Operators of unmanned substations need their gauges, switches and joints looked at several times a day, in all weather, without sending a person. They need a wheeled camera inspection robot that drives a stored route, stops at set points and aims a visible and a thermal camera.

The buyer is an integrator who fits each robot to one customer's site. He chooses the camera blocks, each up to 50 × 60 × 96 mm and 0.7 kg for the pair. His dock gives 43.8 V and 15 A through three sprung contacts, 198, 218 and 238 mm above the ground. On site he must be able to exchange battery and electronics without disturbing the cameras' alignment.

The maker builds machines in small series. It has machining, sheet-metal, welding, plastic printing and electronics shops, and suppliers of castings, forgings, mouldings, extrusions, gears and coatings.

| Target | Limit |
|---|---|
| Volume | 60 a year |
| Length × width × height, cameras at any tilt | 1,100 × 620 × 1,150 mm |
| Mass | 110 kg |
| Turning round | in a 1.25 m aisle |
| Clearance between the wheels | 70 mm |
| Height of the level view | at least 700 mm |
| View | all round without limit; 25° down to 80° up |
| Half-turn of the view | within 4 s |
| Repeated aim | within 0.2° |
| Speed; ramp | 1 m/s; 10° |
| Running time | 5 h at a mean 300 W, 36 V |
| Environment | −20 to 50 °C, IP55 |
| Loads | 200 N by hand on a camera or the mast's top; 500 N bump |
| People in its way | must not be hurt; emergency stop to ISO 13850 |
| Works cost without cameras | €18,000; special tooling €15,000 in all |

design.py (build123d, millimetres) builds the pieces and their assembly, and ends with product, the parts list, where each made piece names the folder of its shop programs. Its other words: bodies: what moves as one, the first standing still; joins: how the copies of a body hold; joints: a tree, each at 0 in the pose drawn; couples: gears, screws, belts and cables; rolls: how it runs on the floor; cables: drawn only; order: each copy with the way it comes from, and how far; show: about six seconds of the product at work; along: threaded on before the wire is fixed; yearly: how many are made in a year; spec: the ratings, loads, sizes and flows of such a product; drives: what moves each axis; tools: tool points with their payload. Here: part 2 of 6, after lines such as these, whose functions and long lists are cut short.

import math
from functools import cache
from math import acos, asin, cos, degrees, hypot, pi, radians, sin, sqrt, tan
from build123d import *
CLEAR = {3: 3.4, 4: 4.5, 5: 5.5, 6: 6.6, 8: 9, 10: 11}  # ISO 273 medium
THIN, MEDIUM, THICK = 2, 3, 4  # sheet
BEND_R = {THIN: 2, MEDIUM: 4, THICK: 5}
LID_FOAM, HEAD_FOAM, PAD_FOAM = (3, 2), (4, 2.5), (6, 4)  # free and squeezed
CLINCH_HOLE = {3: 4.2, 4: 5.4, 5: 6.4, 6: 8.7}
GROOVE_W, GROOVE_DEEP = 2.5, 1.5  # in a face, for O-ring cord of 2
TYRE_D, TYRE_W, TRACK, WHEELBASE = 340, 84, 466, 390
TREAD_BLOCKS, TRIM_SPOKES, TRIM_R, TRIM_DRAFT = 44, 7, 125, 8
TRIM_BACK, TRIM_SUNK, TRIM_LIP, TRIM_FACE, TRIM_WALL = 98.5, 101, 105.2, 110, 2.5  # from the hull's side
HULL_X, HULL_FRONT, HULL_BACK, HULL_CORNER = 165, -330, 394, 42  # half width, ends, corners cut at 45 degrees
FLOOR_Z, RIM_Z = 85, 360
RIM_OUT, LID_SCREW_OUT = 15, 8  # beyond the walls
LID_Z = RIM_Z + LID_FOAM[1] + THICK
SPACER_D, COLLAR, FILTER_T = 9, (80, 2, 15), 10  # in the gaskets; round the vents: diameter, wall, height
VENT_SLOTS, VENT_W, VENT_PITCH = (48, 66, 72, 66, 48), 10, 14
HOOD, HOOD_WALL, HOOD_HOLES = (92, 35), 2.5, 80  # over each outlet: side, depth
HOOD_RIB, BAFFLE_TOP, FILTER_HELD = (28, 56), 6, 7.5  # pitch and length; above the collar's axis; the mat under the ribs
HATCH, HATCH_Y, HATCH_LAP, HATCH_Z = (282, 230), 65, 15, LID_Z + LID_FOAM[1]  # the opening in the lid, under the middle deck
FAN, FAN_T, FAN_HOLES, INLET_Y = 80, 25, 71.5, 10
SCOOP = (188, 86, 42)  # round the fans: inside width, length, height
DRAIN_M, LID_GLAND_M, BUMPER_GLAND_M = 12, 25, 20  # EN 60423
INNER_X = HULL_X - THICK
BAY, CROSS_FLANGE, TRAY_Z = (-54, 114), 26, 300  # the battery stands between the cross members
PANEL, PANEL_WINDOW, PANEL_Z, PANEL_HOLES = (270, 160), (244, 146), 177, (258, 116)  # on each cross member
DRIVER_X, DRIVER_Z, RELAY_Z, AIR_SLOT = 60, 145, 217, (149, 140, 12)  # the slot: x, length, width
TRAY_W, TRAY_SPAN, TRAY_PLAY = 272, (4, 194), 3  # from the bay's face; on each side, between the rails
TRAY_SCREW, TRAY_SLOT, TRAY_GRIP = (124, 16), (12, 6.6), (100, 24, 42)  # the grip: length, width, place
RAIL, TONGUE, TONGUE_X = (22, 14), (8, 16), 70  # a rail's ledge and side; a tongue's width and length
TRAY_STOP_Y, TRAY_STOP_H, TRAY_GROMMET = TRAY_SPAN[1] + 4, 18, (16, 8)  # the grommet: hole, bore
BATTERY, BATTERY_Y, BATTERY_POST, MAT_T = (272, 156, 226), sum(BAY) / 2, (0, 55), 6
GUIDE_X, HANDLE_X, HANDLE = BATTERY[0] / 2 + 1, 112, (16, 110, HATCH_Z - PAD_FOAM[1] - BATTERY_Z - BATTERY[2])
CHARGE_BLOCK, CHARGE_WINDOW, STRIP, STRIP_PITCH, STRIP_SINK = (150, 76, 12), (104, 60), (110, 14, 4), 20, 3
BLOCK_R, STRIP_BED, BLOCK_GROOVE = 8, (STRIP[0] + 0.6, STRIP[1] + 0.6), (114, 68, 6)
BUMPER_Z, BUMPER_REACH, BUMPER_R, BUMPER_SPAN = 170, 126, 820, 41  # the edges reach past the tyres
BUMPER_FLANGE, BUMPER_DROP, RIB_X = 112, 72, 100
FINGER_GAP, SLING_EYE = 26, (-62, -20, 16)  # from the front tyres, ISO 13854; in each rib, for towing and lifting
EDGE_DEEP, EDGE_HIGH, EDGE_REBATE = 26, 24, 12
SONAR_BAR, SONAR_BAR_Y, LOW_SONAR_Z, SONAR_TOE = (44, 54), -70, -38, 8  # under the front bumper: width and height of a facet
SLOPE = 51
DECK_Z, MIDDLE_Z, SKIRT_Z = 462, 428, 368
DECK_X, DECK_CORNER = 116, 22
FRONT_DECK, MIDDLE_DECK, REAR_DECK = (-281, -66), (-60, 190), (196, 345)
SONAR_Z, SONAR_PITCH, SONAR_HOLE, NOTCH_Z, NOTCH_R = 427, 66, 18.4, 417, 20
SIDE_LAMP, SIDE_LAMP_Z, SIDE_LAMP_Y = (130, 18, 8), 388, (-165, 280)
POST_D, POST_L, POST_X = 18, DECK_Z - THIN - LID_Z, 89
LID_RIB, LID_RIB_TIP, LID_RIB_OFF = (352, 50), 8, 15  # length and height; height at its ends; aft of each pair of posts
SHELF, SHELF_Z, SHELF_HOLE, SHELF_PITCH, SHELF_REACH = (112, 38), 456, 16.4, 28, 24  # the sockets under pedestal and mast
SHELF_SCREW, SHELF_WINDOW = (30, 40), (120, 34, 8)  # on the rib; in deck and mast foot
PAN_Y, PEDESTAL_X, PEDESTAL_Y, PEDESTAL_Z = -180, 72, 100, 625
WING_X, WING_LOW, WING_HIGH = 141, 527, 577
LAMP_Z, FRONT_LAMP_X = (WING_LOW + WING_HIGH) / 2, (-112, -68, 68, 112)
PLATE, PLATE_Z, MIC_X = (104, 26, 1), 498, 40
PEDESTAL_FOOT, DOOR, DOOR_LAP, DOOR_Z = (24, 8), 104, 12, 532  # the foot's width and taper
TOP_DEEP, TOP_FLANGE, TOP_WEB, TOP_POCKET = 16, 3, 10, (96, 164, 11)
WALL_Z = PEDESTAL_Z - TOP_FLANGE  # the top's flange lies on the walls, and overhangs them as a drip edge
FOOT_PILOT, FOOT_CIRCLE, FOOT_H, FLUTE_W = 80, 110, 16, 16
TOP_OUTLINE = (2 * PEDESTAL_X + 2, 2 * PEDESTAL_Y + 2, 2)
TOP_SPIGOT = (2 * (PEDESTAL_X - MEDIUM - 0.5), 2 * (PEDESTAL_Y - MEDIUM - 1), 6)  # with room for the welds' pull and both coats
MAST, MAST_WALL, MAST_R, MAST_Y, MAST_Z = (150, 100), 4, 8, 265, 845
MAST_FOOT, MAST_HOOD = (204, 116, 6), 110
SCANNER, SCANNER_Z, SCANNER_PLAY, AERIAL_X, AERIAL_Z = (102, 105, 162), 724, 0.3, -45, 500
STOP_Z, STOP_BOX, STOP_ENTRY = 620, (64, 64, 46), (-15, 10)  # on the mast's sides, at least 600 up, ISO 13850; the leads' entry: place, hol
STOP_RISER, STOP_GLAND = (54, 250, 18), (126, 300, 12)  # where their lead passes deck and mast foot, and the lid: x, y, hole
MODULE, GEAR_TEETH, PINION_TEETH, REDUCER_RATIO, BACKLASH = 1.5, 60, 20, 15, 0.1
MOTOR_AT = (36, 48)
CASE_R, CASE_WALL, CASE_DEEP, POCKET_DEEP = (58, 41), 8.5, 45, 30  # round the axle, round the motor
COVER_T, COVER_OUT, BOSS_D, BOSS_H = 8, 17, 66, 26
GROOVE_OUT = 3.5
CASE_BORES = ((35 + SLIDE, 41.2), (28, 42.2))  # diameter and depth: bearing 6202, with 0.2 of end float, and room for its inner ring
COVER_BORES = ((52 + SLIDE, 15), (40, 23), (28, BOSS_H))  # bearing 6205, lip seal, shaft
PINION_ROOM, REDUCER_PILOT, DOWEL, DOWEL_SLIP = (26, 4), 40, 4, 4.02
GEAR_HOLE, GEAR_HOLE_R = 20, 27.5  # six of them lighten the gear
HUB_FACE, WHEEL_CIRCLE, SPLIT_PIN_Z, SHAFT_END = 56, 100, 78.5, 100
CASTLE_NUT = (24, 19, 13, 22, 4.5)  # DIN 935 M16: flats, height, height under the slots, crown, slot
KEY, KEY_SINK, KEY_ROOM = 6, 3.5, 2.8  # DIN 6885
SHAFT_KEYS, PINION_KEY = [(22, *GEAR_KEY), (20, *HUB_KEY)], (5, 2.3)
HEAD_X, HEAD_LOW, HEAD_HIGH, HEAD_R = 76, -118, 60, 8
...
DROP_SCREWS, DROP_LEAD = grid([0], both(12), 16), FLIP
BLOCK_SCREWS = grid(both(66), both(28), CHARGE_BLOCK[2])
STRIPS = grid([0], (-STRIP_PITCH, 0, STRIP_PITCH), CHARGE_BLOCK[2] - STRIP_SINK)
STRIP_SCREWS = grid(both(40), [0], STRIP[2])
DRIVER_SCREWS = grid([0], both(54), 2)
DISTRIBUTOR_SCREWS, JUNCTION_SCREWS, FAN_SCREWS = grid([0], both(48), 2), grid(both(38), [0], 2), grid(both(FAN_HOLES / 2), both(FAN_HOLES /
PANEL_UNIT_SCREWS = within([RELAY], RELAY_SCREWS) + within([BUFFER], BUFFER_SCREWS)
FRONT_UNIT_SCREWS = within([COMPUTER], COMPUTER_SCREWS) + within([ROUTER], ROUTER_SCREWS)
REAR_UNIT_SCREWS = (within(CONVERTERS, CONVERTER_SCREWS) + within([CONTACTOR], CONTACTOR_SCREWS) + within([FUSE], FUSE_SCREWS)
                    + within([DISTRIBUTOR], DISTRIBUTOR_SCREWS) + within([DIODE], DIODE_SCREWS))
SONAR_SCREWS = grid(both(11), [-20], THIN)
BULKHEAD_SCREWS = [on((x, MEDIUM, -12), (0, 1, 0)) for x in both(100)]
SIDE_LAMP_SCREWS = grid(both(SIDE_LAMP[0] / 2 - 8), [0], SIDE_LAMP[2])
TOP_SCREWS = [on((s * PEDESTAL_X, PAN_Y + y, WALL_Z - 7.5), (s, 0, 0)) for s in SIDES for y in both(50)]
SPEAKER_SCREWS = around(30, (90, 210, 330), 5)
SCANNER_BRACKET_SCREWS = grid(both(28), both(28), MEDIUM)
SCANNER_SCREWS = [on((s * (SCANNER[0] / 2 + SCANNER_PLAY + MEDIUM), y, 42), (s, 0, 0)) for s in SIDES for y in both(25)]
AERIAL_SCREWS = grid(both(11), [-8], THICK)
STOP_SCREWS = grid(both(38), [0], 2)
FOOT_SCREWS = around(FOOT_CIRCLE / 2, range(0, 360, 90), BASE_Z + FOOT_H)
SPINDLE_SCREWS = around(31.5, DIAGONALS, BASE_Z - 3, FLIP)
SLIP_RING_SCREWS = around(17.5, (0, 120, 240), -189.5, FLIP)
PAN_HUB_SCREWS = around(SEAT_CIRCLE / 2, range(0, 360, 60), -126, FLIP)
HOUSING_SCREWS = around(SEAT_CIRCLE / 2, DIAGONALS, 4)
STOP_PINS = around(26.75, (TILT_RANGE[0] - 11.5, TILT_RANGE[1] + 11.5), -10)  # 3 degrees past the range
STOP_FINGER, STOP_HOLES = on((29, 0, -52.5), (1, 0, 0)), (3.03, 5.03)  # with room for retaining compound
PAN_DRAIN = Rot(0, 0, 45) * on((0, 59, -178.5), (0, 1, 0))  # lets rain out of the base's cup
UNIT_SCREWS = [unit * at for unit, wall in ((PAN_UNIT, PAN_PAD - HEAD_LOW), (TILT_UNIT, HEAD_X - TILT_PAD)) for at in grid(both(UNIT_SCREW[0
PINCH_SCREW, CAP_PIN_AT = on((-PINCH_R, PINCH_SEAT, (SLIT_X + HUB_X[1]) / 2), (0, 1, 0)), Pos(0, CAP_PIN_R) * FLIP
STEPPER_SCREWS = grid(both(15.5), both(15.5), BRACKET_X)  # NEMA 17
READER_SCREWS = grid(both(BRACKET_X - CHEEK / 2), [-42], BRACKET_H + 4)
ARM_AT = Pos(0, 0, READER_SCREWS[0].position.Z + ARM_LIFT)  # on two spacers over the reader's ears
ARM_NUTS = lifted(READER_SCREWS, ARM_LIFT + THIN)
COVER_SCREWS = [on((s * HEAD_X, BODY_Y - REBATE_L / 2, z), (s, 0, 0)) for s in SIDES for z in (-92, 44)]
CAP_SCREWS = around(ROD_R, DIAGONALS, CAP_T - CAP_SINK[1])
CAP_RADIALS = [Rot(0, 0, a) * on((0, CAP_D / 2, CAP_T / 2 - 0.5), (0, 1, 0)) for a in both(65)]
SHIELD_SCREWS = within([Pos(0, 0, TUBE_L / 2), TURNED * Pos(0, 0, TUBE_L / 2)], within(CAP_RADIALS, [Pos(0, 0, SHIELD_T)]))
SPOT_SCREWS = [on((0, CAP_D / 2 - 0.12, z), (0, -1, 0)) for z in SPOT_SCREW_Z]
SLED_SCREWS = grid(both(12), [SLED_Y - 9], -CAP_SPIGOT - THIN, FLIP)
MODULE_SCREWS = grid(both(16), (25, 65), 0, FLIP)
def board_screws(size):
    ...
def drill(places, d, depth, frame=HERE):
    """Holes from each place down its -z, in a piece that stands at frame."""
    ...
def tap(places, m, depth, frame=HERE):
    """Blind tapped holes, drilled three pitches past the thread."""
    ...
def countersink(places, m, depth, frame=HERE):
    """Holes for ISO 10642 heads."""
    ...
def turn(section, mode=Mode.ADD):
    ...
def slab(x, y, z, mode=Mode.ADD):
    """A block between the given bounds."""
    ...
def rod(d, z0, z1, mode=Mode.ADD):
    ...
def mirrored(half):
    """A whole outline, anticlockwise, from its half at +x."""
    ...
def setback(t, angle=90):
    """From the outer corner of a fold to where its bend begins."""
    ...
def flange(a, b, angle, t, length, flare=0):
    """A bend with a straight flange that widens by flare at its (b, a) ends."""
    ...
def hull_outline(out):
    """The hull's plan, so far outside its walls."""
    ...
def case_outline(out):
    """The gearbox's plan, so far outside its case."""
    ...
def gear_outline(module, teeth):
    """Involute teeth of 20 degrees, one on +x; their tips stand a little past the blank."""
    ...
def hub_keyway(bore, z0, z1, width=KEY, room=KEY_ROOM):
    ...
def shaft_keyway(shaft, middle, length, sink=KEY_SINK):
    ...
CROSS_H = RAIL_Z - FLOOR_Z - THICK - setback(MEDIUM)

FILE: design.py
@cache
def make_cross_member():
    x = INNER_X - 0.3
    with BuildPart() as member:
        with BuildSketch():
            Polygon(*mirrored([(x - 8, 0), (x, 8), (x, CROSS_H)]), align=None)
            with Locations((0, PANEL_Z - FLOOR_Z - THICK)):
                RectangleRounded(*PANEL_WINDOW, 5, mode=Mode.SUBTRACT)
                with Locations(*grid(both(AIR_SLOT[0]), [0])):
                    SlotOverall(*AIR_SLOT[1:], rotation=90, mode=Mode.SUBTRACT)
            Circle(5, mode=Mode.SUBTRACT)  # lets water run from the bay to the drain
        extrude(amount=MEDIUM)
        flange((x, CROSS_H), (-x, CROSS_H), 90, MEDIUM, CROSS_FLANGE - setback(MEDIUM))
        drill(within(PANELS[:1], PANEL_SCREWS), CLINCH_HOLE[4], THICK + MEDIUM, CROSSES[0])
        drill(within(TRAYS[:1], TRAY_SCREWS), CLINCH_HOLE[5], THICK + MEDIUM, CROSSES[0])
    return member.part


@cache
def make_driver_panel():  # comes into the empty battery bay and out of the hatch with all that it carries
    with BuildPart() as panel:
        with BuildSketch():
            RectangleRounded(*PANEL, 8)
        extrude(amount=THICK)
        countersink(PANEL_SCREWS, 4, THICK)
        drill(within(DRIVERS[:2], DRIVER_SCREWS) + PANEL_UNIT_SCREWS, 4, 2 + THICK, PANELS[0])
    return panel.part


@cache
def make_battery_guide():  # keeps the battery in the middle, and the harness beside it
    long, high = BAY[1] - BAY[0], CROSS_H
    with BuildPart() as guide:
        with BuildSketch():
            with Locations((0, high / 2)):
                Rectangle(long, high)
                RectangleRounded(long - 44, high - 54, 15, mode=Mode.SUBTRACT)
        extrude(amount=MEDIUM)
    return guide.part


def vents(places, frame):
    for at in places:
        with BuildSketch(Plane(frame.inverse() * at)) as slots:
            for k, length in enumerate(VENT_SLOTS):
                with Locations((VENT_PITCH * (k - len(VENT_SLOTS) // 2), 0)):
                    SlotOverall(length, VENT_W, rotation=90)
        extrude(slots.sketch, -THICK, mode=Mode.SUBTRACT)


@cache
def make_lid():
    with BuildPart() as lid:
        with BuildSketch() as outline:
            Polygon(*hull_outline(RIM_OUT), align=None)
            fillet(outline.vertices(), 5)
            with Locations((0, HATCH_Y)):
                RectangleRounded(*HATCH, 5, mode=Mode.SUBTRACT)
        extrude(amount=THICK)
        drill(LID_SCREWS, CLEAR[5], THICK, LID)
        drill(HATCH_SCREWS, CLINCH_HOLE[5], 10, LID)
        drill(POSTS, CLEAR[6], THICK, LID)
        drill(LID_GLANDS, LID_GLAND_M, THICK, LID)
        drill([STOP_GLAND_AT], STOP_GLAND[2], THICK, LID)
        drill(within(SONAR_FEET, SONAR_SCREWS) + within(BULKHEADS, BULKHEAD_SCREWS) + within(JUNCTIONS, JUNCTION_SCREWS), 4, 10, LID)
    return lid.part


@cache
def make_lid_rib():  # carries a pair of posts over to the hull's sides; stitch-welded on both faces, with the lid clamped flat
    half, high = LID_RIB[0] / 2, LID_RIB[1]
    with BuildPart() as rib:
        with BuildSketch():
            Polygon(*mirrored([(half, 0), (half, LID_RIB_TIP), (half - (high - LID_RIB_TIP) / tan(radians(SLOPE)), high)]), align=None)
        extrude(amount=MEDIUM)
        drill(SHELF_SCREWS, CLEAR[4], MEDIUM)
    return rib.part


@cache
def make_socket_bracket():  # the lid's harness ends here, so that decks, pedestal, head and mast come on afterwards
    x, back = SHELF[0] / 2, SHELF_REACH - setback(MEDIUM)
    with BuildPart() as bracket:
        slab(both(x), (SHELF_REACH - SHELF[1], back), (0, MEDIUM))
        flange((x, back), (-x, back), -90, MEDIUM, SHELF_Z - setback(MEDIUM) - LID_Z - SHELF_SCREW[1] + 10)
        drill(lifted(SHELF_SEATS, MEDIUM), SHELF_HOLE, MEDIUM)
        drill(within(LID_RIBS[1:2], SHELF_SCREWS), 4, 2 * MEDIUM, SHELVES[0])
    return bracket.part


HATCH_OUTLINE = (HATCH[0] + 2 * HATCH_LAP, HATCH[1] + 2 * HATCH_LAP, 8)


@cache
def make_hatch():
    with BuildPart() as hatch:
        with BuildSketch():
            RectangleRounded(*HATCH_OUTLINE)
        extrude(amount=THICK)
        vents(INLETS, HATCH_AT)
        drill(HATCH_SCREWS, CLEAR[5], THICK, HATCH_AT)
        drill(within(FANS, FAN_SCREWS), 4, FAN_T + THICK, HATCH_AT)
    return hatch.part


@cache
def make_hatch_gasket():
    with BuildPart() as gasket:
        with BuildSketch():
            RectangleRounded(*HATCH_OUTLINE)
            RectangleRounded(*HATCH, 5, mode=Mode.SUBTRACT)
        extrude(amount=LID_FOAM[0])
        drill(HATCH_SCREWS, SPACER_D + 0.4, THICK, HATCH_AT)
    return gasket.part


@cache
def make_vent_collar():  # holds a filter mat, and keeps running water away from the slots
    d, wall, high = COLLAR
    with BuildPart() as collar:
        rod(d, 0, high)
        rod(d - 2 * wall, 0, high, Mode.SUBTRACT)
    return collar.part


@cache
def make_vent_hood():  # open only below; air climbs over the baffle, and two ribs hold the mat against the slots
    (side, deep), inner = HOOD, HOOD[0] / 2 - HOOD_WALL
    baffle = COLLAR[2] + 1  # the collar drains through the gap
    with BuildPart() as hood:
        with BuildSketch():
            RectangleRounded(side, side, HOOD_WALL)
        extrude(amount=deep)
        slab(both(inner), (-side, inner), (0, deep - HOOD_WALL), Mode.SUBTRACT)
        slab(both(inner), (-side / 2, BAFFLE_TOP), (baffle, baffle + HOOD_WALL))
        with Locations(*grid(both(HOOD_RIB[0] / 2), [0], deep)):
            Box(HOOD_WALL, HOOD_RIB[1], deep - FILTER_HELD, align=DOWN)
        with Locations(*HOOD_SCREWS):
            Box(9, 9, deep, align=DOWN)
        drill(HOOD_SCREWS, CLEAR[4], deep)
    return hood.part


@cache
def make_air_scoop():  # turns the fans' air forward
    x, (_, long, high) = SCOOP[0] / 2 - BEND_R[THIN], SCOOP
    with BuildPart() as scoop:
        slab(both(x), (-high, 0), (0, THIN))
        for a, b in (((x, -high), (x, 0)), ((-x, 0), (-x, -high))):
            flange(a, b, 90, THIN, long - setback(THIN))
    return scoop.part


@cache
def make_tray_rail():
    x, y = -BEND_R[THIN], (TRAY_STOP_Y + MEDIUM - CROSS_FLANGE) / 2
    with BuildPart() as rail:
        slab((THIN - RAIL[0], x), both(y), (0, THIN))
        flange((x, -y), (x, y), 90, THIN, RAIL[1] - setback(THIN))
    return rail.part


@cache
def make_tray_stop():  # spaces the tub's sides for welding, carries the rails' far ends, and takes the tray's tongues in two grommets
    top, ear = -THICK / 2 - THIN, TRAY_GROMMET[0] + 10
    with BuildPart() as stop:
        with BuildSketch():
            Polygon(*mirrored([(INNER_X, top - TRAY_STOP_H), (INNER_X, top)]), align=None)
            with Locations(*grid(both(TONGUE_X), [0])):
                RectangleRounded(ear, ear, 6)
        extrude(amount=MEDIUM)
        drill(TRAY_GROMMETS, TRAY_GROMMET[0], MEDIUM)
    return stop.part


def tray(k, screws):
    """A drawer: it slides along its rails over the empty battery bay, and lifts out of the hatch."""
    (near, far), half, tip = TRAY_SPAN, TONGUE[0] / 2, TRAY_SPAN[1] + TONGUE[1]
    with BuildPart() as sheet:
        with BuildSketch():
            with Locations((0, (near + far) / 2)):
                RectangleRounded(TRAY_W, far - near, 8)
            with Locations(*grid(both(TONGUE_X), [0])):
                Polygon(*mirrored([(half, far), (half, tip - 6), (half - 2, tip)]), align=None)
            with Locations(*lifted(TRAY_SCREWS, -THICK)):
                SlotOverall(*TRAY_SLOT, rotation=90, mode=Mode.SUBTRACT)
        extrude(amount=THICK)
        drill(screws, 4, 10, TRAYS[k])
    return sheet.part


@cache
def make_front_tray():
    with BuildPart() as sheet:
        add(tray(0, FRONT_UNIT_SCREWS))
        with BuildSketch():
            with Locations((0, TRAY_GRIP[2])):
                SlotOverall(*TRAY_GRIP[:2])
        extrude(amount=THICK, mode=Mode.SUBTRACT)
    return sheet.part


@cache
def make_rear_tray():
    with BuildPart() as sheet:
        add(tray(1, REAR_UNIT_SCREWS))
        drill(within([CHASSIS_BOARD_AT], board_screws(CHASSIS_BOARD)), 3, 20, TRAYS[1])
    return sheet.part


@cache
def make_battery_mat():  # keeps the cold of the floor from the cells
    with BuildPart() as mat:
        with BuildSketch():
            RectangleRounded(BATTERY[0] - 8, BATTERY[1] - 8, 5)
        extrude(amount=MAT_T)
    return mat.part


@cache
def make_battery_pad():  # under the hatch, it holds the battery down by a handle
    with BuildPart() as pad:
        with BuildSketch():
            RectangleRounded(HANDLE[0] + 8, HANDLE[1], 5)
        extrude(amount=PAD_FOAM[0])
    return pad.part


@cache
def make_charging_block():
    with BuildPart() as block:
        with BuildSketch():
            RectangleRounded(*CHARGE_BLOCK[:2], BLOCK_R)
        extrude(amount=CHARGE_BLOCK[2])
        with BuildSketch(*STRIPS):
            SlotOverall(*STRIP_BED)
        extrude(amount=STRIP_SINK, mode=Mode.SUBTRACT)
        with BuildSketch():
            for out, mode in ((GROOVE_W / 2, Mode.ADD), (-GROOVE_W / 2, Mode.SUBTRACT)):
                RectangleRounded(BLOCK_GROOVE[0] + 2 * out, BLOCK_GROOVE[1] + 2 * out, BLOCK_GROOVE[2] + out, mode=mode)
        extrude(amount=GROOVE_DEEP, mode=Mode.SUBTRACT)
        drill(BLOCK_SCREWS + within(STRIPS, STRIP_SCREWS), CLEAR[4], 20)
    return block.part


@cache
def make_charging_strip():
    with BuildPart() as strip:
        with BuildSketch():
            SlotOverall(*STRIP[:2])
        extrude(amount=STRIP[2])
        countersink(STRIP_SCREWS, 4, STRIP[2])
    return strip.part


@cache
def make_bumper_plate():
    back, r = -setback(THICK), BUMPER_R - EDGE_DEEP + EDGE_REBATE - 0.2
    tips = [(at.position.X, at.position.Y + BUMPER_R - BUMPER_REACH) for at in around(r, (270 - BUMPER_SPAN / 2, 270, 270 + BUMPER_SPAN / 2))]
    clear = -HULL_FRONT - (WHEELBASE + TYRE_D) / 2 - FINGER_GAP
    heel = around(BUMPER_R - EDGE_DEEP, [270 + BUMPER_SPAN / 2])[0].position  # the plate backs the edge to its ends
    half = [tips[2], (heel.X, heel.Y + BUMPER_R - BUMPER_REACH), (248, clear), (176, clear), (BUMPER_FLANGE, back)]
    with BuildPart() as plate:
        with BuildSketch():
            with BuildLine():
                ThreePointArc(*tips)
                Polyline(*mirrored(half))
            make_face()
        extrude(amount=THICK)
        flange((BUMPER_FLANGE, back), (-BUMPER_FLANGE, back), -90, THICK, BUMPER_DROP - BEND_R[THICK])
        drill(BUMPER_SCREWS, CLEAR[6], THICK)
        drill(lifted([BUMPER_GLAND], THICK), BUMPER_GLAND_M + 12, THICK)
        drill(EDGE_SCREWS, CLEAR[4], THICK)
    return plate.part


@cache
def make_bumper_rib():
    with BuildPart() as rib:
        with BuildSketch():
            Polygon((-THICK, -7), (-THICK - 7, 0), (-85, 0), (-85, -12), (-52, -BUMPER_DROP), (-THICK, -BUMPER_DROP), align=None)
        extrude(amount=THICK)
        drill(within([DROP_SENSORS[1]], DROP_SCREWS), 3, 20, RIBS[1])
        drill([DROP_SENSORS[1] * DROP_LEAD * FLIP], 8, THICK, RIBS[1])
        drill([Pos(*SLING_EYE[:2], THICK)], SLING_EYE[2], THICK)
    return rib.part


@cache
def make_sonar_bar():  # fans three sonars over the robot's width, at ankle height
    x, high = SONAR_BAR[0] / 2, SONAR_BAR[1]
    with BuildPart() as bar:
        with BuildSketch():
            Rectangle(*SONAR_BAR, align=(Align.CENTER, Align.MAX))
            SlotOverall(36, 16, rotation=90, mode=Mode.SUBTRACT)  # for the safety edge's lead
        extrude(amount=MEDIUM)
        for a, b in (((x, -high), (x, 0)), ((-x, 0), (-x, -high))):
            flange(a, b, -SONAR_TOE, MEDIUM, SONAR_BAR[0] - 4)
        drill(LOW_SONARS, SONAR_HOLE, MEDIUM)
    return bar.part


# Deck

def facet_v(z, top=DECK_Z):
    """How far down a facet that height lies, from the end of its bend."""
    return (top - z) / sin(radians(SLOPE)) - setback(THIN, SLOPE)


def deck_end(nose, tail, notches):
    """A deck section with five facets, its nose toward -y. notches: for each facet, where its sonars look out."""
    inset, gap, mitre = setback(THIN, SLOPE), 0.5, tan(radians(22.5))
    x, y, cut = DECK_X - inset, nose + inset, DECK_CORNER - inset * (1 - mitre)
    top = [Vector(p) for p in ((-x, tail), (-x, y + cut), (cut - x, y), (x - cut, y), (x, y + cut), (x, tail))]
    edges = [(a + (b - a).normalized() * gap * (k > 0), b - (b - a).normalized() * gap * (k < 4)) for k, (a, b) in enumerate(zip(top, top[1:]))]
    length = facet_v(SKIRT_Z)
    flare = length * cos(radians(SLOPE)) * mitre + 0.9  # the corner seams are drawn as bent, before they are welded and dressed
    with BuildPart() as deck:
        with BuildSketch():
            Polygon(*[p for edge in edges for p in edge], align=None)
        extrude(amount=THIN)
        for k, (a, b) in enumerate(edges):
            facet = flange(a, b, -SLOPE, THIN, length, (flare * (k < 4), flare * (k > 0)))
            for u in notches[k]:
                with BuildSketch(facet):
                    with BuildLine():
                        v = facet_v(NOTCH_Z)
                        Polyline((u - NOTCH_R, v - 6), (u - NOTCH_R, v), (u + NOTCH_R, v), (u + NOTCH_R, v - 6))
                        ThreePointArc((u + NOTCH_R, v - 6), (u, v - 6 - NOTCH_R), (u - NOTCH_R, v - 6))
                    make_face()
                extrude(amount=THIN, mode=Mode.SUBTRACT)
    return deck.part


def shelf_window(shelf, frame):
    with BuildSketch(Plane(frame.inverse() * shelf)) as window:
        RectangleRounded(*SHELF_WINDOW)
    extrude(window.sketch, 20, mode=Mode.SUBTRACT)


def deck_holes(frame, posts, shelf, lamps):
    drill(lifted(posts, POST_L + THIN), CLEAR[6], THIN, frame)
    shelf_window(shelf, frame)
    drill(lamps, 8, THIN, frame)
    drill(within(lamps, SIDE_LAMP_SCREWS), CLINCH_HOLE[3], SIDE_LAMP[2] + THIN, frame)


@cache
def make_front_deck():
    with BuildPart() as deck:
        add(deck_end(*FRONT_DECK, [(), (0,), (-SONAR_PITCH, 0, SONAR_PITCH), (0,), ()]))
        deck_holes(FRONT_DECK_AT, PEDESTAL_POSTS, SHELVES[0], SIDE_LAMPS[:2])
    return deck.part


@cache
def make_rear_deck():
    with BuildPart() as deck:
        add(deck_end(-REAR_DECK[1], -REAR_DECK[0], [(), (), both(SONAR_PITCH), (), ()]))
        deck_holes(REAR_DECK_AT, MAST_POSTS, SHELVES[1], SIDE_LAMPS[2:])
        drill([STOP_RISER_AT], STOP_RISER[2], THIN, REAR_DECK_AT)
    return deck.part


@cache
def make_middle_deck():
    x, (y0, y1) = slope_x(MIDDLE_Z) - setback(THIN, SLOPE), MIDDLE_DECK
    with BuildPart() as deck:
        slab(both(x), MIDDLE_DECK, (0, THIN))
        for a, b in (((x, y0), (x, y1)), ((-x, y1), (-x, y0))):
            flange(a, b, -SLOPE, THIN, facet_v(SKIRT_Z, MIDDLE_Z))
        drill(KNOBS, 6, THIN, MIDDLE_DECK_AT)
    return deck.part


@cache
def make_bulkhead():
    def edge(z):
        return slope_x(z) - (THIN + setback(MEDIUM)) / sin(radians(SLOPE)), z - LID_Z

    low, seat = setback(MEDIUM), (edge(LID_Z + 11), edge(MIDDLE_Z - 30))
    with BuildPart() as bulkhead:
        with BuildSketch():
            Polygon(*mirrored([edge(LID_Z + low), edge(DECK_Z - THIN - 0.5)]), align=None)
        extrude(amount=MEDIUM)
        flange((-125, low), (125, low), -90, MEDIUM, 16)  # under the end deck, clear of the hatch
        flange(*seat, 90, MEDIUM, 34)  # the middle deck lies on these two
        flange(*mirrored(list(seat))[2:], 90, MEDIUM, 34)
        drill(BULKHEAD_SCREWS, CLEAR[4], MEDIUM)
        drill(KNOBS[:2], CLINCH_HOLE[5], THIN + MEDIUM, BULKHEADS[0])
    return bulkhead.part


@cache
def make_sonar_bracket():
    with BuildPart() as bracket:
        slab(both(20), (-28, -BEND_R[THIN]), (0, THIN))
        flange((20, -BEND_R[THIN]), (-20, -BEND_R[THIN]), 90, THIN, SONAR_Z + 18 - LID_Z - setback(THIN))
        drill([SONAR_AT], SONAR_HOLE, THIN)
        drill(SONAR_SCREWS, CLEAR[4], THIN)
    return bracket.part


@cache
def make_deck_post():
    with BuildPart() as post:
        turn(DECK_POST)
        tap([FLIP, Pos(0, 0, POST_L)], 6, 15)
    return post.part


# Pedestal and mast

def pedestal_face():
    with BuildPart() as face:
        with BuildSketch() as cross:
            Polygon(*mirrored([(PEDESTAL_X, DECK_Z), (PEDESTAL_X, WING_LOW), (WING_X, WING_LOW), (WING_X, WING_HIGH), (PEDESTAL_X, WING_HIGH), (PEDESTAL_X, WALL_Z)]), align=None)
            fillet([v for v in cross.vertices() if abs(v.X) > PEDESTAL_X + 1 and v.Y > LAMP_Z], setback(MEDIUM))
        extrude(amount=MEDIUM)
    return face.part


@cache
def make_pedestal_back():
    with BuildPart() as back:
        add(pedestal_face())
        with BuildSketch():
            with Locations((0, DOOR_Z)):
                RectangleRounded(DOOR, DOOR, 10)
        extrude(amount=MEDIUM, mode=Mode.SUBTRACT)
        drill(within([DOOR_AT], DOOR_SCREWS), 4, THIN + MEDIUM, PEDESTAL_BACK)
    return back.part


@cache
def make_pedestal_door():  # the plugs of head and pedestal lie behind it
    with BuildPart() as door:
        with BuildSketch():
            RectangleRounded(DOOR + 2 * DOOR_LAP, DOOR + 2 * DOOR_LAP, DOOR_LAP / 2)
        extrude(amount=THIN)
        drill(DOOR_SCREWS, CLEAR[4], THIN)
    return door.part


@cache
def make_pedestal_front():
    with BuildPart() as front:
        add(pedestal_face())
        drill(grid(FRONT_LAMP_X, [LAMP_Z], MEDIUM), 16.4, MEDIUM)
        drill(grid(both(MIC_X), [PLATE_Z], MEDIUM), 12.4, MEDIUM)
        speaker = Pos(0, LAMP_Z, MEDIUM)
        drill([speaker], 20, MEDIUM)
        drill(within([speaker], around(18, range(0, 360, 45))), 3.2, MEDIUM)
        drill(within([speaker], SPEAKER_SCREWS), CLEAR[3], 10)
    return front.part


@cache
def make_pedestal_side():
    y, low = PEDESTAL_Y - MEDIUM, setback(MEDIUM)
    with BuildPart() as side:
        with BuildSketch():
            Polygon(*mirrored([(y, low), (y, WALL_Z - DECK_Z)]), align=None)
            with Locations(*grid(both(y), [LAMP_Z - DECK_Z])):  # room for the inner lamps and for the leads
                RectangleRounded(140, 38, 5, mode=Mode.SUBTRACT)
        extrude(amount=MEDIUM)
        flange((-y, low), (y, low), -90, MEDIUM, PEDESTAL_FOOT[0], (-PEDESTAL_FOOT[1],) * 2)
        drill(TOP_SCREWS[2:], CLEAR[5], MEDIUM, PEDESTAL_SIDES[1])
        drill(lifted(PEDESTAL_POSTS[2:], POST_L + THIN + MEDIUM), CLEAR[6], MEDIUM, PEDESTAL_SIDES[1])
    return side.part


@cache
def make_pedestal_wing():
    x, y = PEDESTAL_Y - MEDIUM, (WING_HIGH - WING_LOW) / 2 - setback(MEDIUM)
    with BuildPart() as wing:
        slab(both(x), (WING_LOW - LAMP_Z, y), (0, MEDIUM))
        flange((x, y), (-x, y), 90, MEDIUM, WING_X - PEDESTAL_X - setback(MEDIUM))
    return wing.part


@cache
def make_wing_floor():
    with BuildPart() as floor:
        Box(WING_X - MEDIUM - PEDESTAL_X, 2 * (PEDESTAL_Y - MEDIUM), MEDIUM, align=UP)
    return floor.part


@cache
def make_pedestal_top():
    with BuildPart() as top:
        with BuildSketch():
            RectangleRounded(*TOP_SPIGOT)
        extrude(amount=TOP_DEEP)
        with BuildSketch(Plane.XY.offset(TOP_DEEP)):
            RectangleRounded(*TOP_OUTLINE)
        extrude(amount=-TOP_FLANGE)
        with BuildSketch():
            RectangleRounded(*TOP_POCKET)
        extrude(amount=TOP_DEEP - TOP_WEB, mode=Mode.SUBTRACT)
        rod(FOOT_PILOT, 0, TOP_DEEP, Mode.SUBTRACT)
        drill(within([HEAD], FOOT_SCREWS), 6, FOOT_H + TOP_DEEP, PEDESTAL_TOP)
        tap(TOP_SCREWS, 5, 14, PEDESTAL_TOP)
    return top.part


@cache
def make_type_plate():
    with BuildPart() as plate:
        with BuildSketch():
            RectangleRounded(*PLATE[:2], 4)
        extrude(amount=PLATE[2])
        drill(grid(both(MIC_X), [0], PLATE[2]), 12.4, PLATE[2])
    return plate.part


@cache
def make_speaker_ring():
    with BuildPart() as ring:
        turn(SPEAKER_RING)
        countersink(SPEAKER_SCREWS, 3, 5)
    return ring.part


@cache
def make_mast_foot():
    with BuildPart() as foot:
        with BuildSketch():
            RectangleRounded(*MAST_FOOT[:2], 8)
        extrude(amount=MAST_FOOT[2])
        shelf_window(SHELVES[1], MAST_AT)
        drill(lifted([STOP_RISER_AT], MAST_FOOT[2]), STOP_RISER[2], MAST_FOOT[2], MAST_AT)
        drill(lifted(MAST_POSTS, POST_L + THIN + MAST_FOOT[2]), CLEAR[6], MAST_FOOT[2], MAST_AT)
    return foot.part


MAST_LEAD_HOLES = [SCANNER_AT * Pos(0, -85), AERIAL_BRACKET * Pos(38, -12)]

@cache
def make_mast_tube():
    with BuildPart() as tube:
        with BuildSketch(Plane.XY.offset(MAST_FOOT[2])):
            RectangleRounded(*MAST, MAST_R)
            RectangleRounded(MAST[0] - 2 * MAST_WALL, MAST[1] - 2 * MAST_WALL, MAST_R - MAST_WALL, mode=Mode.SUBTRACT)
        extrude(amount=MAST_Z - DECK_Z - MAST_FOOT[2])
        drill(within([SCANNER_AT], SCANNER_BRACKET_SCREWS) + within([AERIAL_BRACKET], AERIAL_SCREWS), 4, 10, MAST_AT)
        drill(MAST_LEAD_HOLES, 12, MAST_WALL, MAST_AT)
        drill(within(STOPS, STOP_SCREWS), 4, 10, MAST_AT)
        drill(within(STOPS, [Pos(STOP_ENTRY[0], 0, 0)]), STOP_ENTRY[1], MAST_WALL, MAST_AT)
    return tube.part


@cache
def make_mast_cap():
    with BuildPart() as cap:
        with BuildSketch() as outline:
            x, y = MAST[0] / 2 + 4, MAST[1] / 2 + 4
            Polygon(*mirrored([(x, -y), (x, y + 30), (x - 22, y + MAST_HOOD)]), align=None)  # it reaches back over the scanner
            fillet(outline.vertices(), 10)
            Circle(10, mode=Mode.SUBTRACT)
        extrude(amount=THICK)
    return cap.part


@cache
def make_aerial_stem():
    with BuildPart() as stem:
        turn(AERIAL_STEM)
    return stem.part


@cache
def make_scanner_bracket():
    x = SCANNER[0] / 2 + SCANNER_PLAY - BEND_R[MEDIUM]
    with BuildPart() as bracket:
        slab(both(x), both(40), (0, MEDIUM))
        for s in SIDES:
            flange((s * x, -s * 40), (s * x, s * 40), 90, MEDIUM, 47)
        drill(SCANNER_BRACKET_SCREWS, CLEAR[4], MEDIUM)
        drill(SCANNER_SCREWS, CLEAR[5], MEDIUM)
    return bracket.part


@cache
def make_aerial_bracket():
    with BuildPart() as bracket:
        slab(both(25), (-20, 15), (0, THICK))
        flange((25, 15), (-25, 15), 90, THICK, 35)
        drill(AERIAL_SCREWS, CLEAR[4], THICK)
        drill([AERIAL_AT], 16.4, THICK, AERIAL_BRACKET)
    return bracket.part


# Wheel drive

@cache
def make_gearbox_case():
    with BuildPart() as case:
        extrude(case_outline(0), CASE_DEEP, (0, 0, -1))
        extrude(case_outline(-CASE_WALL), POCKET_DEEP, (0, 0, -1), mode=Mode.SUBTRACT)
        for d, depth in CASE_BORES:
            drill([HERE], d, depth)
        drill([Pos(*MOTOR_AT)], REDUCER_PILOT, CASE_DEEP)
        drill(within([Pos(*MOTOR_AT, -CASE_DEEP)], REDUCER_SCREWS), CLEAR[5], CASE_DEEP)
        tap(lifted(CASE_SCREWS, -COVER_T), 4, 10)
        drill(lifted(CASE_DOWELS, -6), DOWEL, 8)
        drill(lifted(CASE_DOWELS, -6), DOWEL - 0.2, 9)
    return case.part


@cache
def make_gearbox_cover():
    with BuildPart() as cover:
        extrude(case_outline(COVER_OUT), COVER_T, (0, 0, 1))
        rod(BOSS_D, 0, BOSS_H)
        for d, depth in COVER_BORES:
            drill([FLIP], d, depth)
        drill([Pos(*MOTOR_AT) * FLIP], *PINION_ROOM)
        extrude(case_outline(GROOVE_OUT + GROOVE_W / 2) - case_outline(GROOVE_OUT - GROOVE_W / 2), GROOVE_DEEP, (0, 0, 1), mode=Mode.SUBTRACT)
        drill(CASE_SCREWS, CLEAR[4], COVER_T)
        drill(FLANGE_SCREWS, CLEAR[6], COVER_T)
        drill(lifted(CASE_DOWELS, COVER_T - 6), DOWEL_SLIP, COVER_T)
    return cover.part


SPLIT_PIN = on((0, 0, SPLIT_PIN_Z), (1, 0, 0), (0, 1, 0))


@cache
def make_output_shaft():
    with BuildPart() as shaft:
        turn(OUTPUT_SHAFT)
        for key in SHAFT_KEYS:
            shaft_keyway(*key)
        drill(lifted([SPLIT_PIN], 8), 4, 16)
        tap([Pos(0, 0, SHAFT_END)], 5, 12)
    return shaft.part


@cache
def make_wheel_gear():
    with BuildPart() as gear:
        turn(WHEEL_GEAR)
        extrude(gear_outline(MODULE, GEAR_TEETH), CASE_DEEP, (0, 0, -1), mode=Mode.INTERSECT)
        hub_keyway(22, -CASE_DEEP, 0)
        drill(GEAR_HOLES, GEAR_HOLE, CASE_DEEP)
    return gear.part


@cache
def make_pinion():
    with BuildPart() as pinion:
        turn(PINION)
        extrude(gear_outline(MODULE, PINION_TEETH), CASE_DEEP, (0, 0, -1), mode=Mode.INTERSECT)
        hub_keyway(14, -CASE_DEEP, 0, *PINION_KEY)
    return pinion.part


@cache
def make_thrust_ring():  # spreads the nut's clamp from the shaft's shoulder over the aluminium hub
    with BuildPart() as ring:
        turn(THRUST_RING)
    return ring.part


@cache
def make_wheel_hub():
    with BuildPart() as hub:
        turn(WHEEL_HUB)
        hub_keyway(20, 0, SHAFT_END)
        drill(WHEEL_BOLTS, 10, 30)
    return hub.part


def trim_fields(out):
    """The sunk fields between the spokes, so far outside their edges."""
    with BuildSketch(Plane.XY.offset(TRIM_FACE)) as fields:
        Circle(106 + out)
        Circle(34 - out, mode=Mode.SUBTRACT)
        with PolarLocations(70, TRIM_SPOKES):
            Rectangle(100, 20 - 2 * out, mode=Mode.SUBTRACT)
        fillet(fields.vertices(), 4 + out)
    return fields.sketch


@cache
def make_wheel_trim():
    d, under = 2 * TRIM_R, TRIM_FACE - TRIM_WALL
    with BuildPart() as trim:
        turn([(CLEAR[5], TRIM_FACE), (CLEAR[5], SHAFT_END), (11, SHAFT_END), (11.6, under), (d - 8, under), (d - 5, TRIM_LIP), (d, TRIM_LIP),
              (d - 6, TRIM_FACE)])
        extrude(trim_fields(TRIM_WALL), TRIM_BACK - TRIM_FACE, taper=TRIM_DRAFT)
        extrude(trim_fields(0), TRIM_SUNK - TRIM_FACE, taper=TRIM_DRAFT, mode=Mode.SUBTRACT)
    return trim.part


# Head

def head_section(inset):
    with BuildSketch() as section:
        with Locations((0, (HEAD_HIGH + HEAD_LOW) / 2)):
            RectangleRounded(2 * (HEAD_X - inset), HEAD_HIGH - HEAD_LOW - 2 * inset, max(HEAD_R - inset, 2))
    return section.sketch


def head_room():
    """The room that the casting's core leaves."""
    x, low, high = BODY_INSIDE
    with BuildPart() as room:
        with BuildSketch(Plane.XZ):
            with Locations((0, (low + high) / 2)):
                RectangleRounded(2 * x, high - low, 6)
        extrude(amount=BODY_Y, both=True)
    return room.part


PAD = ((-BRACKET_X - 2, BRACKET_X + 2), (-BODY_Y, -32), (-4, 0))


@cache
def make_head_body():
    seats, (deep, slope) = [Pos(0, 0, HEAD_LOW) * FLIP, *within([HEAD.inverse()], HOUSINGS)], SEAT_LEAD_IN
    with BuildPart() as body:
        extrude(Plane.XZ * head_section(0), BODY_Y - REBATE_L, both=True)
        extrude(Plane.XZ * head_section(REBATE), BODY_Y, both=True)
        add(head_room(), mode=Mode.SUBTRACT)
        with Locations(PAN_UNIT, TILT_UNIT):
            slab(*PAD)
        drill(seats, SEAT, 15)
        with Locations(*seats):
            Cone(SEAT / 2, SEAT / 2 + deep * tan(radians(slope)), deep, align=DOWN, mode=Mode.SUBTRACT)
        drill(PAN_HUB_SCREWS, 4, 22)
        drill(within(HOUSINGS, HOUSING_SCREWS), 4, 16, HEAD)
        drill(within(COVER_ENDS, COVER_SCREWS), 4, 12)
        drill(UNIT_SCREWS, UNIT_HOLE, 14)
    return body.part


def cover_shape(inset):
    """The rounded barrel over the square lower box, so far inside the skin."""
    with BuildPart() as shape:
        for nose, low, top_r, low_r in ((NOSE_Y, CHIN_Z, NOSE_R, CHIN_R), (BOX_Y, HEAD_LOW, 12, 12)):
            high = HEAD_HIGH if nose == NOSE_Y else 0
            with BuildPart() as lump:
                with BuildSketch(Plane.YZ) as side:
                    Polygon((0, low + inset), (nose - inset, low + inset), (nose - inset, high - inset), (0, high - inset), align=None)
                    fillet(side.vertices().group_by(Axis.X)[-1].sort_by(Axis.Y)[-1], top_r - inset)
                    fillet(side.vertices().group_by(Axis.X)[-1].sort_by(Axis.Y)[0], low_r - inset)
                extrude(amount=HEAD_X - inset, both=True)
                fillet([e for e in lump.edges() if abs(e.center().X) > 1 and e.center().Y > 1], HEAD_R - inset)
    return shape.part


def head_cover():
    with BuildPart() as cover:
        add(cover_shape(0))
        add(cover_shape(COVER_WALL), mode=Mode.SUBTRACT)
        slab(both(100), (-1, BODY_Y - REBATE_L + 0.3), both(150), Mode.SUBTRACT)
        extrude(Plane.XZ.offset(-BODY_Y - HEAD_FOAM[1]) * (head_section(1.5) - head_section(8.5)), -COVER_WALL)  # the gasket's ledge
        drill(COVER_SCREWS, CLEAR[4], COVER_WALL)
    return cover.part


@cache
def make_rear_cover():
    return head_cover()


@cache
def make_front_cover():
    with BuildPart() as cover:
        add(head_cover())
        with BuildSketch(Plane.XZ.offset(-BOX_Y)):  # the label's recess
            with Locations((0, -96)):
                RectangleRounded(64, 22, 2)
        extrude(amount=1, mode=Mode.SUBTRACT)
        with BuildPart() as posts:  # for the head board
            with Locations(*within([HEAD_BOARD_AT], lifted(board_screws(HEAD_BOARD), -BOARD_T))):
                Cylinder(4.5, 40, align=DOWN)
            add(cover_shape(COVER_WALL / 2), mode=Mode.INTERSECT)
        drill(within([HEAD_BOARD_AT], board_screws(HEAD_BOARD)), 4, BOARD_T + 7.5)  # heat-set inserts M3
    return cover.part


@cache
def make_head_gasket():
    with BuildPart() as gasket:
        extrude(head_section(REBATE) - head_section(8.5), HEAD_FOAM[0])
    return gasket.part


@cache
def make_pan_base():
    with BuildPart() as base:
        turn(PAN_BASE)
        with BuildSketch(Plane.XY.offset(BASE_Z + FOOT_H)):  # flutes for the foot's screws
            with PolarLocations(FOOT_CIRCLE / 2 + FLUTE_W / 2, len(FOOT_SCREWS)):
                SlotOverall(2 * FLUTE_W, FLUTE_W)
        extrude(amount=-BASE_Z, mode=Mode.SUBTRACT)
        drill(FOOT_SCREWS, CLEAR[6], FOOT_H)
        drill(SPINDLE_SCREWS, CLEAR[5], 12)
        drill([PAN_DRAIN], 4, 17)
    return base.part


@cache
def make_pan_hub():
    with BuildPart() as hub:
        turn(PAN_HUB)
        countersink(PAN_HUB_SCREWS, 4, 8)
    return hub.part


@cache
def make_pan_spindle():
    with BuildPart() as spindle:
        turn(PAN_SPINDLE)
        shaft_keyway(*PAN_KEY)
        drill(lifted(SPINDLE_SCREWS, -11), 5, 8)
        tap(lifted(SLIP_RING_SCREWS, -2.5), 3, 7)
    return spindle.part


TAB_SLOT_W = ROTOR_TAB[0] + TORQUE_PLAY
TAB_SLOT_L = ROTOR_TAB_Z[1] - ROTOR_TAB_Z[0] + TORQUE_FLOAT + TAB_SLOT_W / 2


@cache
def make_torque_tube():  # runs dry in the spindle with the leads inside it, and floats on the rotor, which takes only torque
    with BuildPart() as tube:
        turn(TORQUE_TUBE)
        with BuildSketch(Plane.XZ):  # the slot for the rotor's tabs
            with Locations((0, ROTOR_TAB_Z[0])):
                SlotOverall(2 * TAB_SLOT_L, TAB_SLOT_W, rotation=90)
        extrude(amount=TORQUE_D, both=True, mode=Mode.SUBTRACT)
        with BuildSketch(Plane.XZ.offset(ARM_NOTCH_FROM)):  # the arm's tip lies over the notch's floor, and so keeps the tube down
            with Locations((0, TORQUE_TOP)):
                RectangleRounded(ARM_NOTCH[0], 2 * ARM_NOTCH[1], ARM_NOTCH_R)
        extrude(amount=TORQUE_HEAD / 2, mode=Mode.SUBTRACT)
    return tube.part


@cache
def make_torque_arm():  # its round tip lets the worm unit be slid into mesh without binding the tube
    with BuildPart() as arm:
        with BuildSketch() as plan:
            for x, y, _ in (at.position for at in ARM_NUTS):
                with Locations((x / 2, (y - ARM_KNEE) / 2)):
                    SlotCenterToCenter(hypot(x, y + ARM_KNEE), ARM_W, rotation=degrees(math.atan2(y + ARM_KNEE, x)))
            Polygon(*mirrored([(ARM_TONGUE[0] / 2, -ARM_KNEE), (ARM_TONGUE[1] / 2, -ARM_TIP_R)]), align=None)
            with Locations((0, -ARM_TIP_R)):
                Circle(ARM_TIP / 2)
            fillet([v for v in plan.vertices() if abs(v.X) < ARM_TONGUE[0] / 2], THIN / 2)
        extrude(amount=THIN)
        drill(ARM_NUTS, CLEAR[3], THIN, ARM_AT)
    return arm.part


@cache
def make_pan_spacer():
    with BuildPart() as spacer:
        turn(PAN_SPACER)
    return spacer.part


@cache
def make_pan_sleeve():  # lets the nut clamp the worm wheel hard without loading the balls
    with BuildPart() as sleeve:
        turn(PAN_SLEEVE)
    return sleeve.part


@cache
def make_tilt_spacer():
    with BuildPart() as spacer:
        turn(TILT_SPACER)
    return spacer.part


WORM_DEEP = 2.25 * WORM_MODULE
WORM_TIP = WORM_LEAD / 2 - 2.5 * WORM_MODULE * tan(radians(20))  # width of the thread's floor


@cache
def make_worm():
    root = WORM_D / 2 + WORM_MODULE - WORM_DEEP
    mouth = WORM_TIP / 2 + (WORM_DEEP + 0.3) * tan(radians(20))
    gap = Face(Wire.make_polygon([(root, 0, -WORM_TIP / 2), (root + WORM_DEEP + 0.3, 0, -mouth), (root + WORM_DEEP + 0.3, 0, mouth), (root, 0, WORM_TIP / 2)]))
    one_turn = Solid.sweep(gap, Edge.make_helix(WORM_LEAD, WORM_LEAD, WORM_D / 2), is_frenet=True)
    with BuildPart() as worm:
        turn(WORM)
        for k in range(-5, 5):
            add(Pos(0, 0, k * WORM_LEAD) * one_turn, mode=Mode.SUBTRACT)
        slab((4 - WORM_FLAT, 5), both(5), (PULLEY_X, 60), Mode.SUBTRACT)
    return worm.part


@cache
def make_worm_bracket():
    inner = BRACKET_X - CHEEK
    with BuildPart() as bracket:
        with BuildSketch() as plan:
            Polygon((-BRACKET_X, BRACKET_EDGE), (-BRACKET_X, CHEEK_END), (-inner, CHEEK_END), (-inner, BASE_END), (inner, BASE_END), (inner, EAR_END),
                    (BRACKET_X, EAR_END), (BRACKET_X, BRACKET_EDGE), align=None)
            fillet([v for v in plan.vertices() if abs(v.Y - BASE_END) < 0.01], BRACKET_R)
        extrude(amount=BRACKET_H)
        slab(both(inner), (EAR_END, 0), (BRACKET_BASE, BRACKET_H), Mode.SUBTRACT)
        drill(lifted([WORM_AT], BRACKET_X), WORM_SEAT, 2 * BRACKET_X)
        drill(lifted([STEPPER_AT], BRACKET_X), STEPPER_PILOT, CHEEK)
        drill(within([STEPPER_AT], STEPPER_SCREWS), STEPPER_HOLE, CHEEK)
        drill(UNIT_SCREWS[:2], 5, 24, PAN_UNIT)
        tap(lifted(READER_SCREWS, -4), 3, 6)
    return bracket.part


@cache
def make_tilt_housing():
    with BuildPart() as housing:
        turn(TILT_HOUSING)
        countersink(HOUSING_SCREWS, 4, 4)
        drill(STOP_PINS, STOP_HOLES[0], 9)
    return housing.part


LEAD_HOLE = on((-16, 0, -28), (-1, 0, 0))
TILT_KEYS = [*[(CAMERA_SEAT, middle, CAMERA_KEY[1], LOW_KEY_SINK) for middle in both(CAMERA_KEY[0])], (25, TILT_PAD - WHEEL_KEY[0], WHEEL_KEY[1], KEY_SINK)]


@cache
def make_tilt_shaft():
    with BuildPart() as shaft:
        turn(TILT_SHAFT)
        for key in TILT_KEYS:
            shaft_keyway(*key)
        drill([LEAD_HOLE], 12, 16)
        drill([STOP_FINGER], STOP_HOLES[1], 25)
    return shaft.part


# Cameras

@cache
def make_camera_hub():  # welded into its tube on a keyed mandrel, which holds the keyway square to the tube, and bored afterwards
    with BuildPart() as hub:
        turn(CAMERA_HUB)
        hub_keyway(CAMERA_SEAT, *HUB_X, room=LOW_KEY_ROOM)
        slab((-HUB_D, 0), both(HUB_D), (SLIT_X - SLIT, SLIT_X), Mode.SUBTRACT)
        slab((-HUB_D, 0), both(SLIT / 2), (SLIT_X, HUB_X[1]), Mode.SUBTRACT)
        drill(lifted([PINCH_SCREW], HUB_D), 11, HUB_D)
        drill([PINCH_SCREW], CLEAR[6], PINCH_SEAT)
        drill([PINCH_SCREW], 6, HUB_D)
    return hub.part


PIN_SLOT = (8, CAP_PIN[0] + 0.1, CAP_PIN[1] - CAP_PIN[2] + 0.5)  # length, width, depth
PIN_SLOT_Y = CAP_PIN_R + (PIN_SLOT[0] - PIN_SLOT[1]) / 2


@cache
def make_camera_tube():  # its ends are faced and bored after welding
    (seat, deep, lead_in), end = CAP_SEAT, TUBE_L / 2
    half = [(TUBE_D, end), (seat, end, lead_in), (seat, end - deep), (TUBE_D - 2 * TUBE_WALL, end - deep)]
    with BuildPart() as tube:
        turn(half + [(d, -z, *edge) for d, z, *edge in half[::-1]])
        with BuildSketch(Plane.XY.offset(end - PIN_SLOT[2]), Plane.XY.offset(-end)):
            with Locations((0, PIN_SLOT_Y)):
                SlotOverall(*PIN_SLOT[:2], rotation=90)
        extrude(amount=PIN_SLOT[2], mode=Mode.SUBTRACT)
        drill([on((-TUBE_D / 2, 0, 0), (-1, 0, 0))], HUB_HOLE, TUBE_D / 2)
    return tube.part


def cap_holes():
    drill(CAP_SCREWS, CLEAR[4], CAP_T + CAP_SPIGOT)
    drill(lifted(CAP_SCREWS, CAP_SINK[1]), *CAP_SINK)
    tap(CAP_RADIALS, 4, 8)
    drill([CAP_PIN_AT], CAP_PIN[0], CAP_PIN[2])
    drill([CAP_PIN_AT], CAP_PIN[0] - 0.2, CAP_PIN[2] + 1)


@cache
def make_front_cap():
    with BuildPart() as cap:
        turn(FRONT_CAP)
        cap_holes()
        tap(lifted(SLED_SCREWS, -THIN), 3, 7)
    return cap.part


CAP_PORT = Pos(0, 24, CAP_T)


@cache
def make_rear_cap():
    with BuildPart() as cap:
        turn(REAR_CAP)
        cap_holes()
        drill([CAP_PORT], 12, 6)
    return cap.part


RING_PINS = around(34, (0, 180), 14.5)


@cache
def make_window_ring():
    with BuildPart() as ring:
        turn(WINDOW_RING)
        drill(RING_PINS, 2.5, 3)  # for the pin spanner
    return ring.part


@cache
def make_pane_spacer():  # keeps the heated pane off the cold ring
    with BuildPart() as spacer:
        turn(PANE_SPACER)
    return spacer.part


@cache
def make_tie_rod():
    with BuildPart() as tie:
        turn(TIE_ROD)
        tap([FLIP, Pos(0, 0, ROD_L)], 4, 10)
    return tie.part


@cache
def make_camera_sled():
    end = TUBE_L / 2 - CAP_SPIGOT - SLED_Z - setback(THIN)
    with BuildPart() as sled:
        with BuildSketch():
            Polygon(*mirrored([(24, 0), (24, end - 12), (18, end)]), align=None)
        extrude(amount=THIN)
        flange((18, end), (-18, end), -90, THIN, 12.5)
        drill(MODULE_SCREWS, CLEAR[3], THIN)
        drill(within([Pos(0, 0, TUBE_L / 2)], SLED_SCREWS), CLEAR[3], THIN, SLED)
    return sled.part


def shield(side):
    """The rolled sheet over a camera, notched on the side where its hub lies."""
    with BuildPart() as sheet:
        for start, arc, length, mode in ((90 - SHIELD_ARC / 2, SHIELD_ARC, SHIELD_L, Mode.ADD),
                                         (90 - side * (SHIELD_ARC - SHIELD_NOTCH[1]) / 2 - SHIELD_NOTCH[1] / 2, SHIELD_NOTCH[1], SHIELD_NOTCH[0], Mode.SUBTRACT)):
            with BuildSketch(Plane.XZ.rotated((0, 0, start))):
                with Locations(((CAP_D + SHIELD_T) / 2, 0)):
                    Rectangle(SHIELD_T * (1 if mode == Mode.ADD else 2), length)
            revolve(axis=Axis.Z, revolution_arc=arc, mode=mode)
        with BuildSketch(Plane.YZ):
            with Locations((CAP_D / 2, 0)):
                RectangleRounded(CAP_D, SHIELD_L, SHIELD_R)
        extrude(amount=CAP_D, both=True, mode=Mode.INTERSECT)
        drill(SHIELD_SCREWS, CLEAR[4], 3)
    return sheet.part


@cache
def make_sun_shield():
    return shield(-1)


@cache
def make_lamp_shield():
    with BuildPart() as sheet:
        add(shield(1))
        drill(SPOT_SCREWS, CLEAR[4], 3)
    return sheet.part


@cache
def make_lamp_foot():
    with BuildPart() as foot:
        with BuildSketch(Plane.XY.offset(SPOT_SCREW_Z[0] - 15)):
            with Locations((0, CAP_D / 2 + 3)):
                Rectangle(24, 12)
            Circle(CAP_D / 2 + SHIELD_T, mode=Mode.SUBTRACT)
            with Locations((0, SPOT_Y)):
                Circle(SPOT_D / 2, mode=Mode.SUBTRACT)
        extrude(amount=SPOT_SCREW_Z[1] - SPOT_SCREW_Z[0] + 30)
        drill(SPOT_SCREWS, CLEAR[4], 10)
    return foot.part


def board(size):
    with BuildPart() as bare:
        with BuildSketch():
            RectangleRounded(*size, 2)
        extrude(amount=BOARD_T)
        drill(board_screws(size), 3.2, BOARD_T)
    return bare.part


@cache
def make_head_board():
    return board(HEAD_BOARD)


@cache
def make_chassis_board():
    return board(CHASSIS_BOARD)


# Bought pieces

HEADS = {"ISO4762": {3: (5.5, 3, 2.5), 4: (7, 4, 3), 5: (8.5, 5, 4), 6: (10, 6, 5), 8: (13, 8, 6)},  # diameter, height, key
         "ISO7380": {3: (5.7, 1.65, 2), 4: (7.6, 2.2, 2.5), 5: (9.5, 2.75, 3), 6: (10.5, 3.3, 4)},
         "ISO10642": {3: (6.72, 1.86, 2), 4: (8.96, 2.48, 2.5), 5: (11.2, 3.1, 3)},
         "ISO4026": {3: (3, 2, 1.5), 4: (4, 2.5, 2)}}


def hexagon(flats, z0, z1, mode=Mode.ADD):
    with BuildSketch(Plane.XY.offset(z0)) as section:
        RegularPolygon(flats / 2, 6, major_radius=False)
    extrude(section.sketch, z1 - z0, mode=mode)


@cache
def make_screw(standard, m, length):
    shank = [(0, -length), (m, -length, 0.1 * m)]
    with BuildPart() as screw:
        if standard == "ISO4017":
            turn([*shank, (m, 0), (0, 0)])
            hexagon(1.6 * m, 0, {5: 3.5, 10: 6.4}[m])
        else:
            d, high, key = HEADS[standard][m]
            head = {"ISO4762": [(m, 0), (d, 0), (d, high, 0.08 * m), (0, high)], "ISO10642": [(m, -high), (d, 0), (0, 0)], "ISO4026": [(m, 0), (0, 0)],
                    "ISO7380": [(m, 0), (d, 0), (d, 0.15 * high), (0.8 * d, 0.65 * high), (0.45 * d, high), (0, high)]}[standard]
            turn(shank + head)
            hexagon(key, head[-1][1] - 0.7 * high, head[-1][1], Mode.SUBTRACT)
    return screw.part


@cache
def make_nut(m, flats, high):
    with BuildPart() as nut:
        hexagon(flats, 0, high)
        rod(m, 0, high, Mode.SUBTRACT)
    return nut.part


@cache
def make_castle_nut():
    flats, high, body, crown, slot = CASTLE_NUT
    with BuildPart() as nut:
        hexagon(flats, 0, body)
        rod(crown, body, high)
        with Locations((0, 0, body)), PolarLocations(0, 3):
            Box(flats, slot, high, align=UP, mode=Mode.SUBTRACT)
        rod(16, 0, high, Mode.SUBTRACT)
    return nut.part


@cache
def make_ring(bore, outside, high, edge=0):
    """A washer, a sleeve, an insert or, with no bore, a pin or a window."""
    cut = (edge,) if edge else ()
    with BuildPart() as ring:
        turn([(bore, 0), (outside, 0, *cut), (outside, high, *cut), (bore, high)])
    return ring.part


@cache
def make_lock_nut(m, outside, high):
    with BuildPart() as nut:
        turn([(m, 0), (outside, 0), (outside, high, 1.5), (m, high)])
        with PolarLocations(outside / 2, 4):
            Box(4, 4, high, align=UP, mode=Mode.SUBTRACT)
    return nut.part


@cache
def make_clinch_nut(m):
    d, high = {3: (6.3, 1.5), 4: (7.9, 2), 5: (8.7, 2), 6: (11, 4)}[m]
    with BuildPart() as nut:
        turn([(m, -0.9), (CLINCH_HOLE[m], -0.9), (CLINCH_HOLE[m], 0), (d, 0), (d, high), (m, high)])
    return nut.part


@cache
def make_inner_ring(bore, outside, wide):
    with BuildPart() as ring:
        turn([(bore, 0, 0.4), (bore + 0.32 * (outside - bore), 0), (bore + 0.32 * (outside - bore), wide), (bore, wide, 0.4)])
    return ring.part
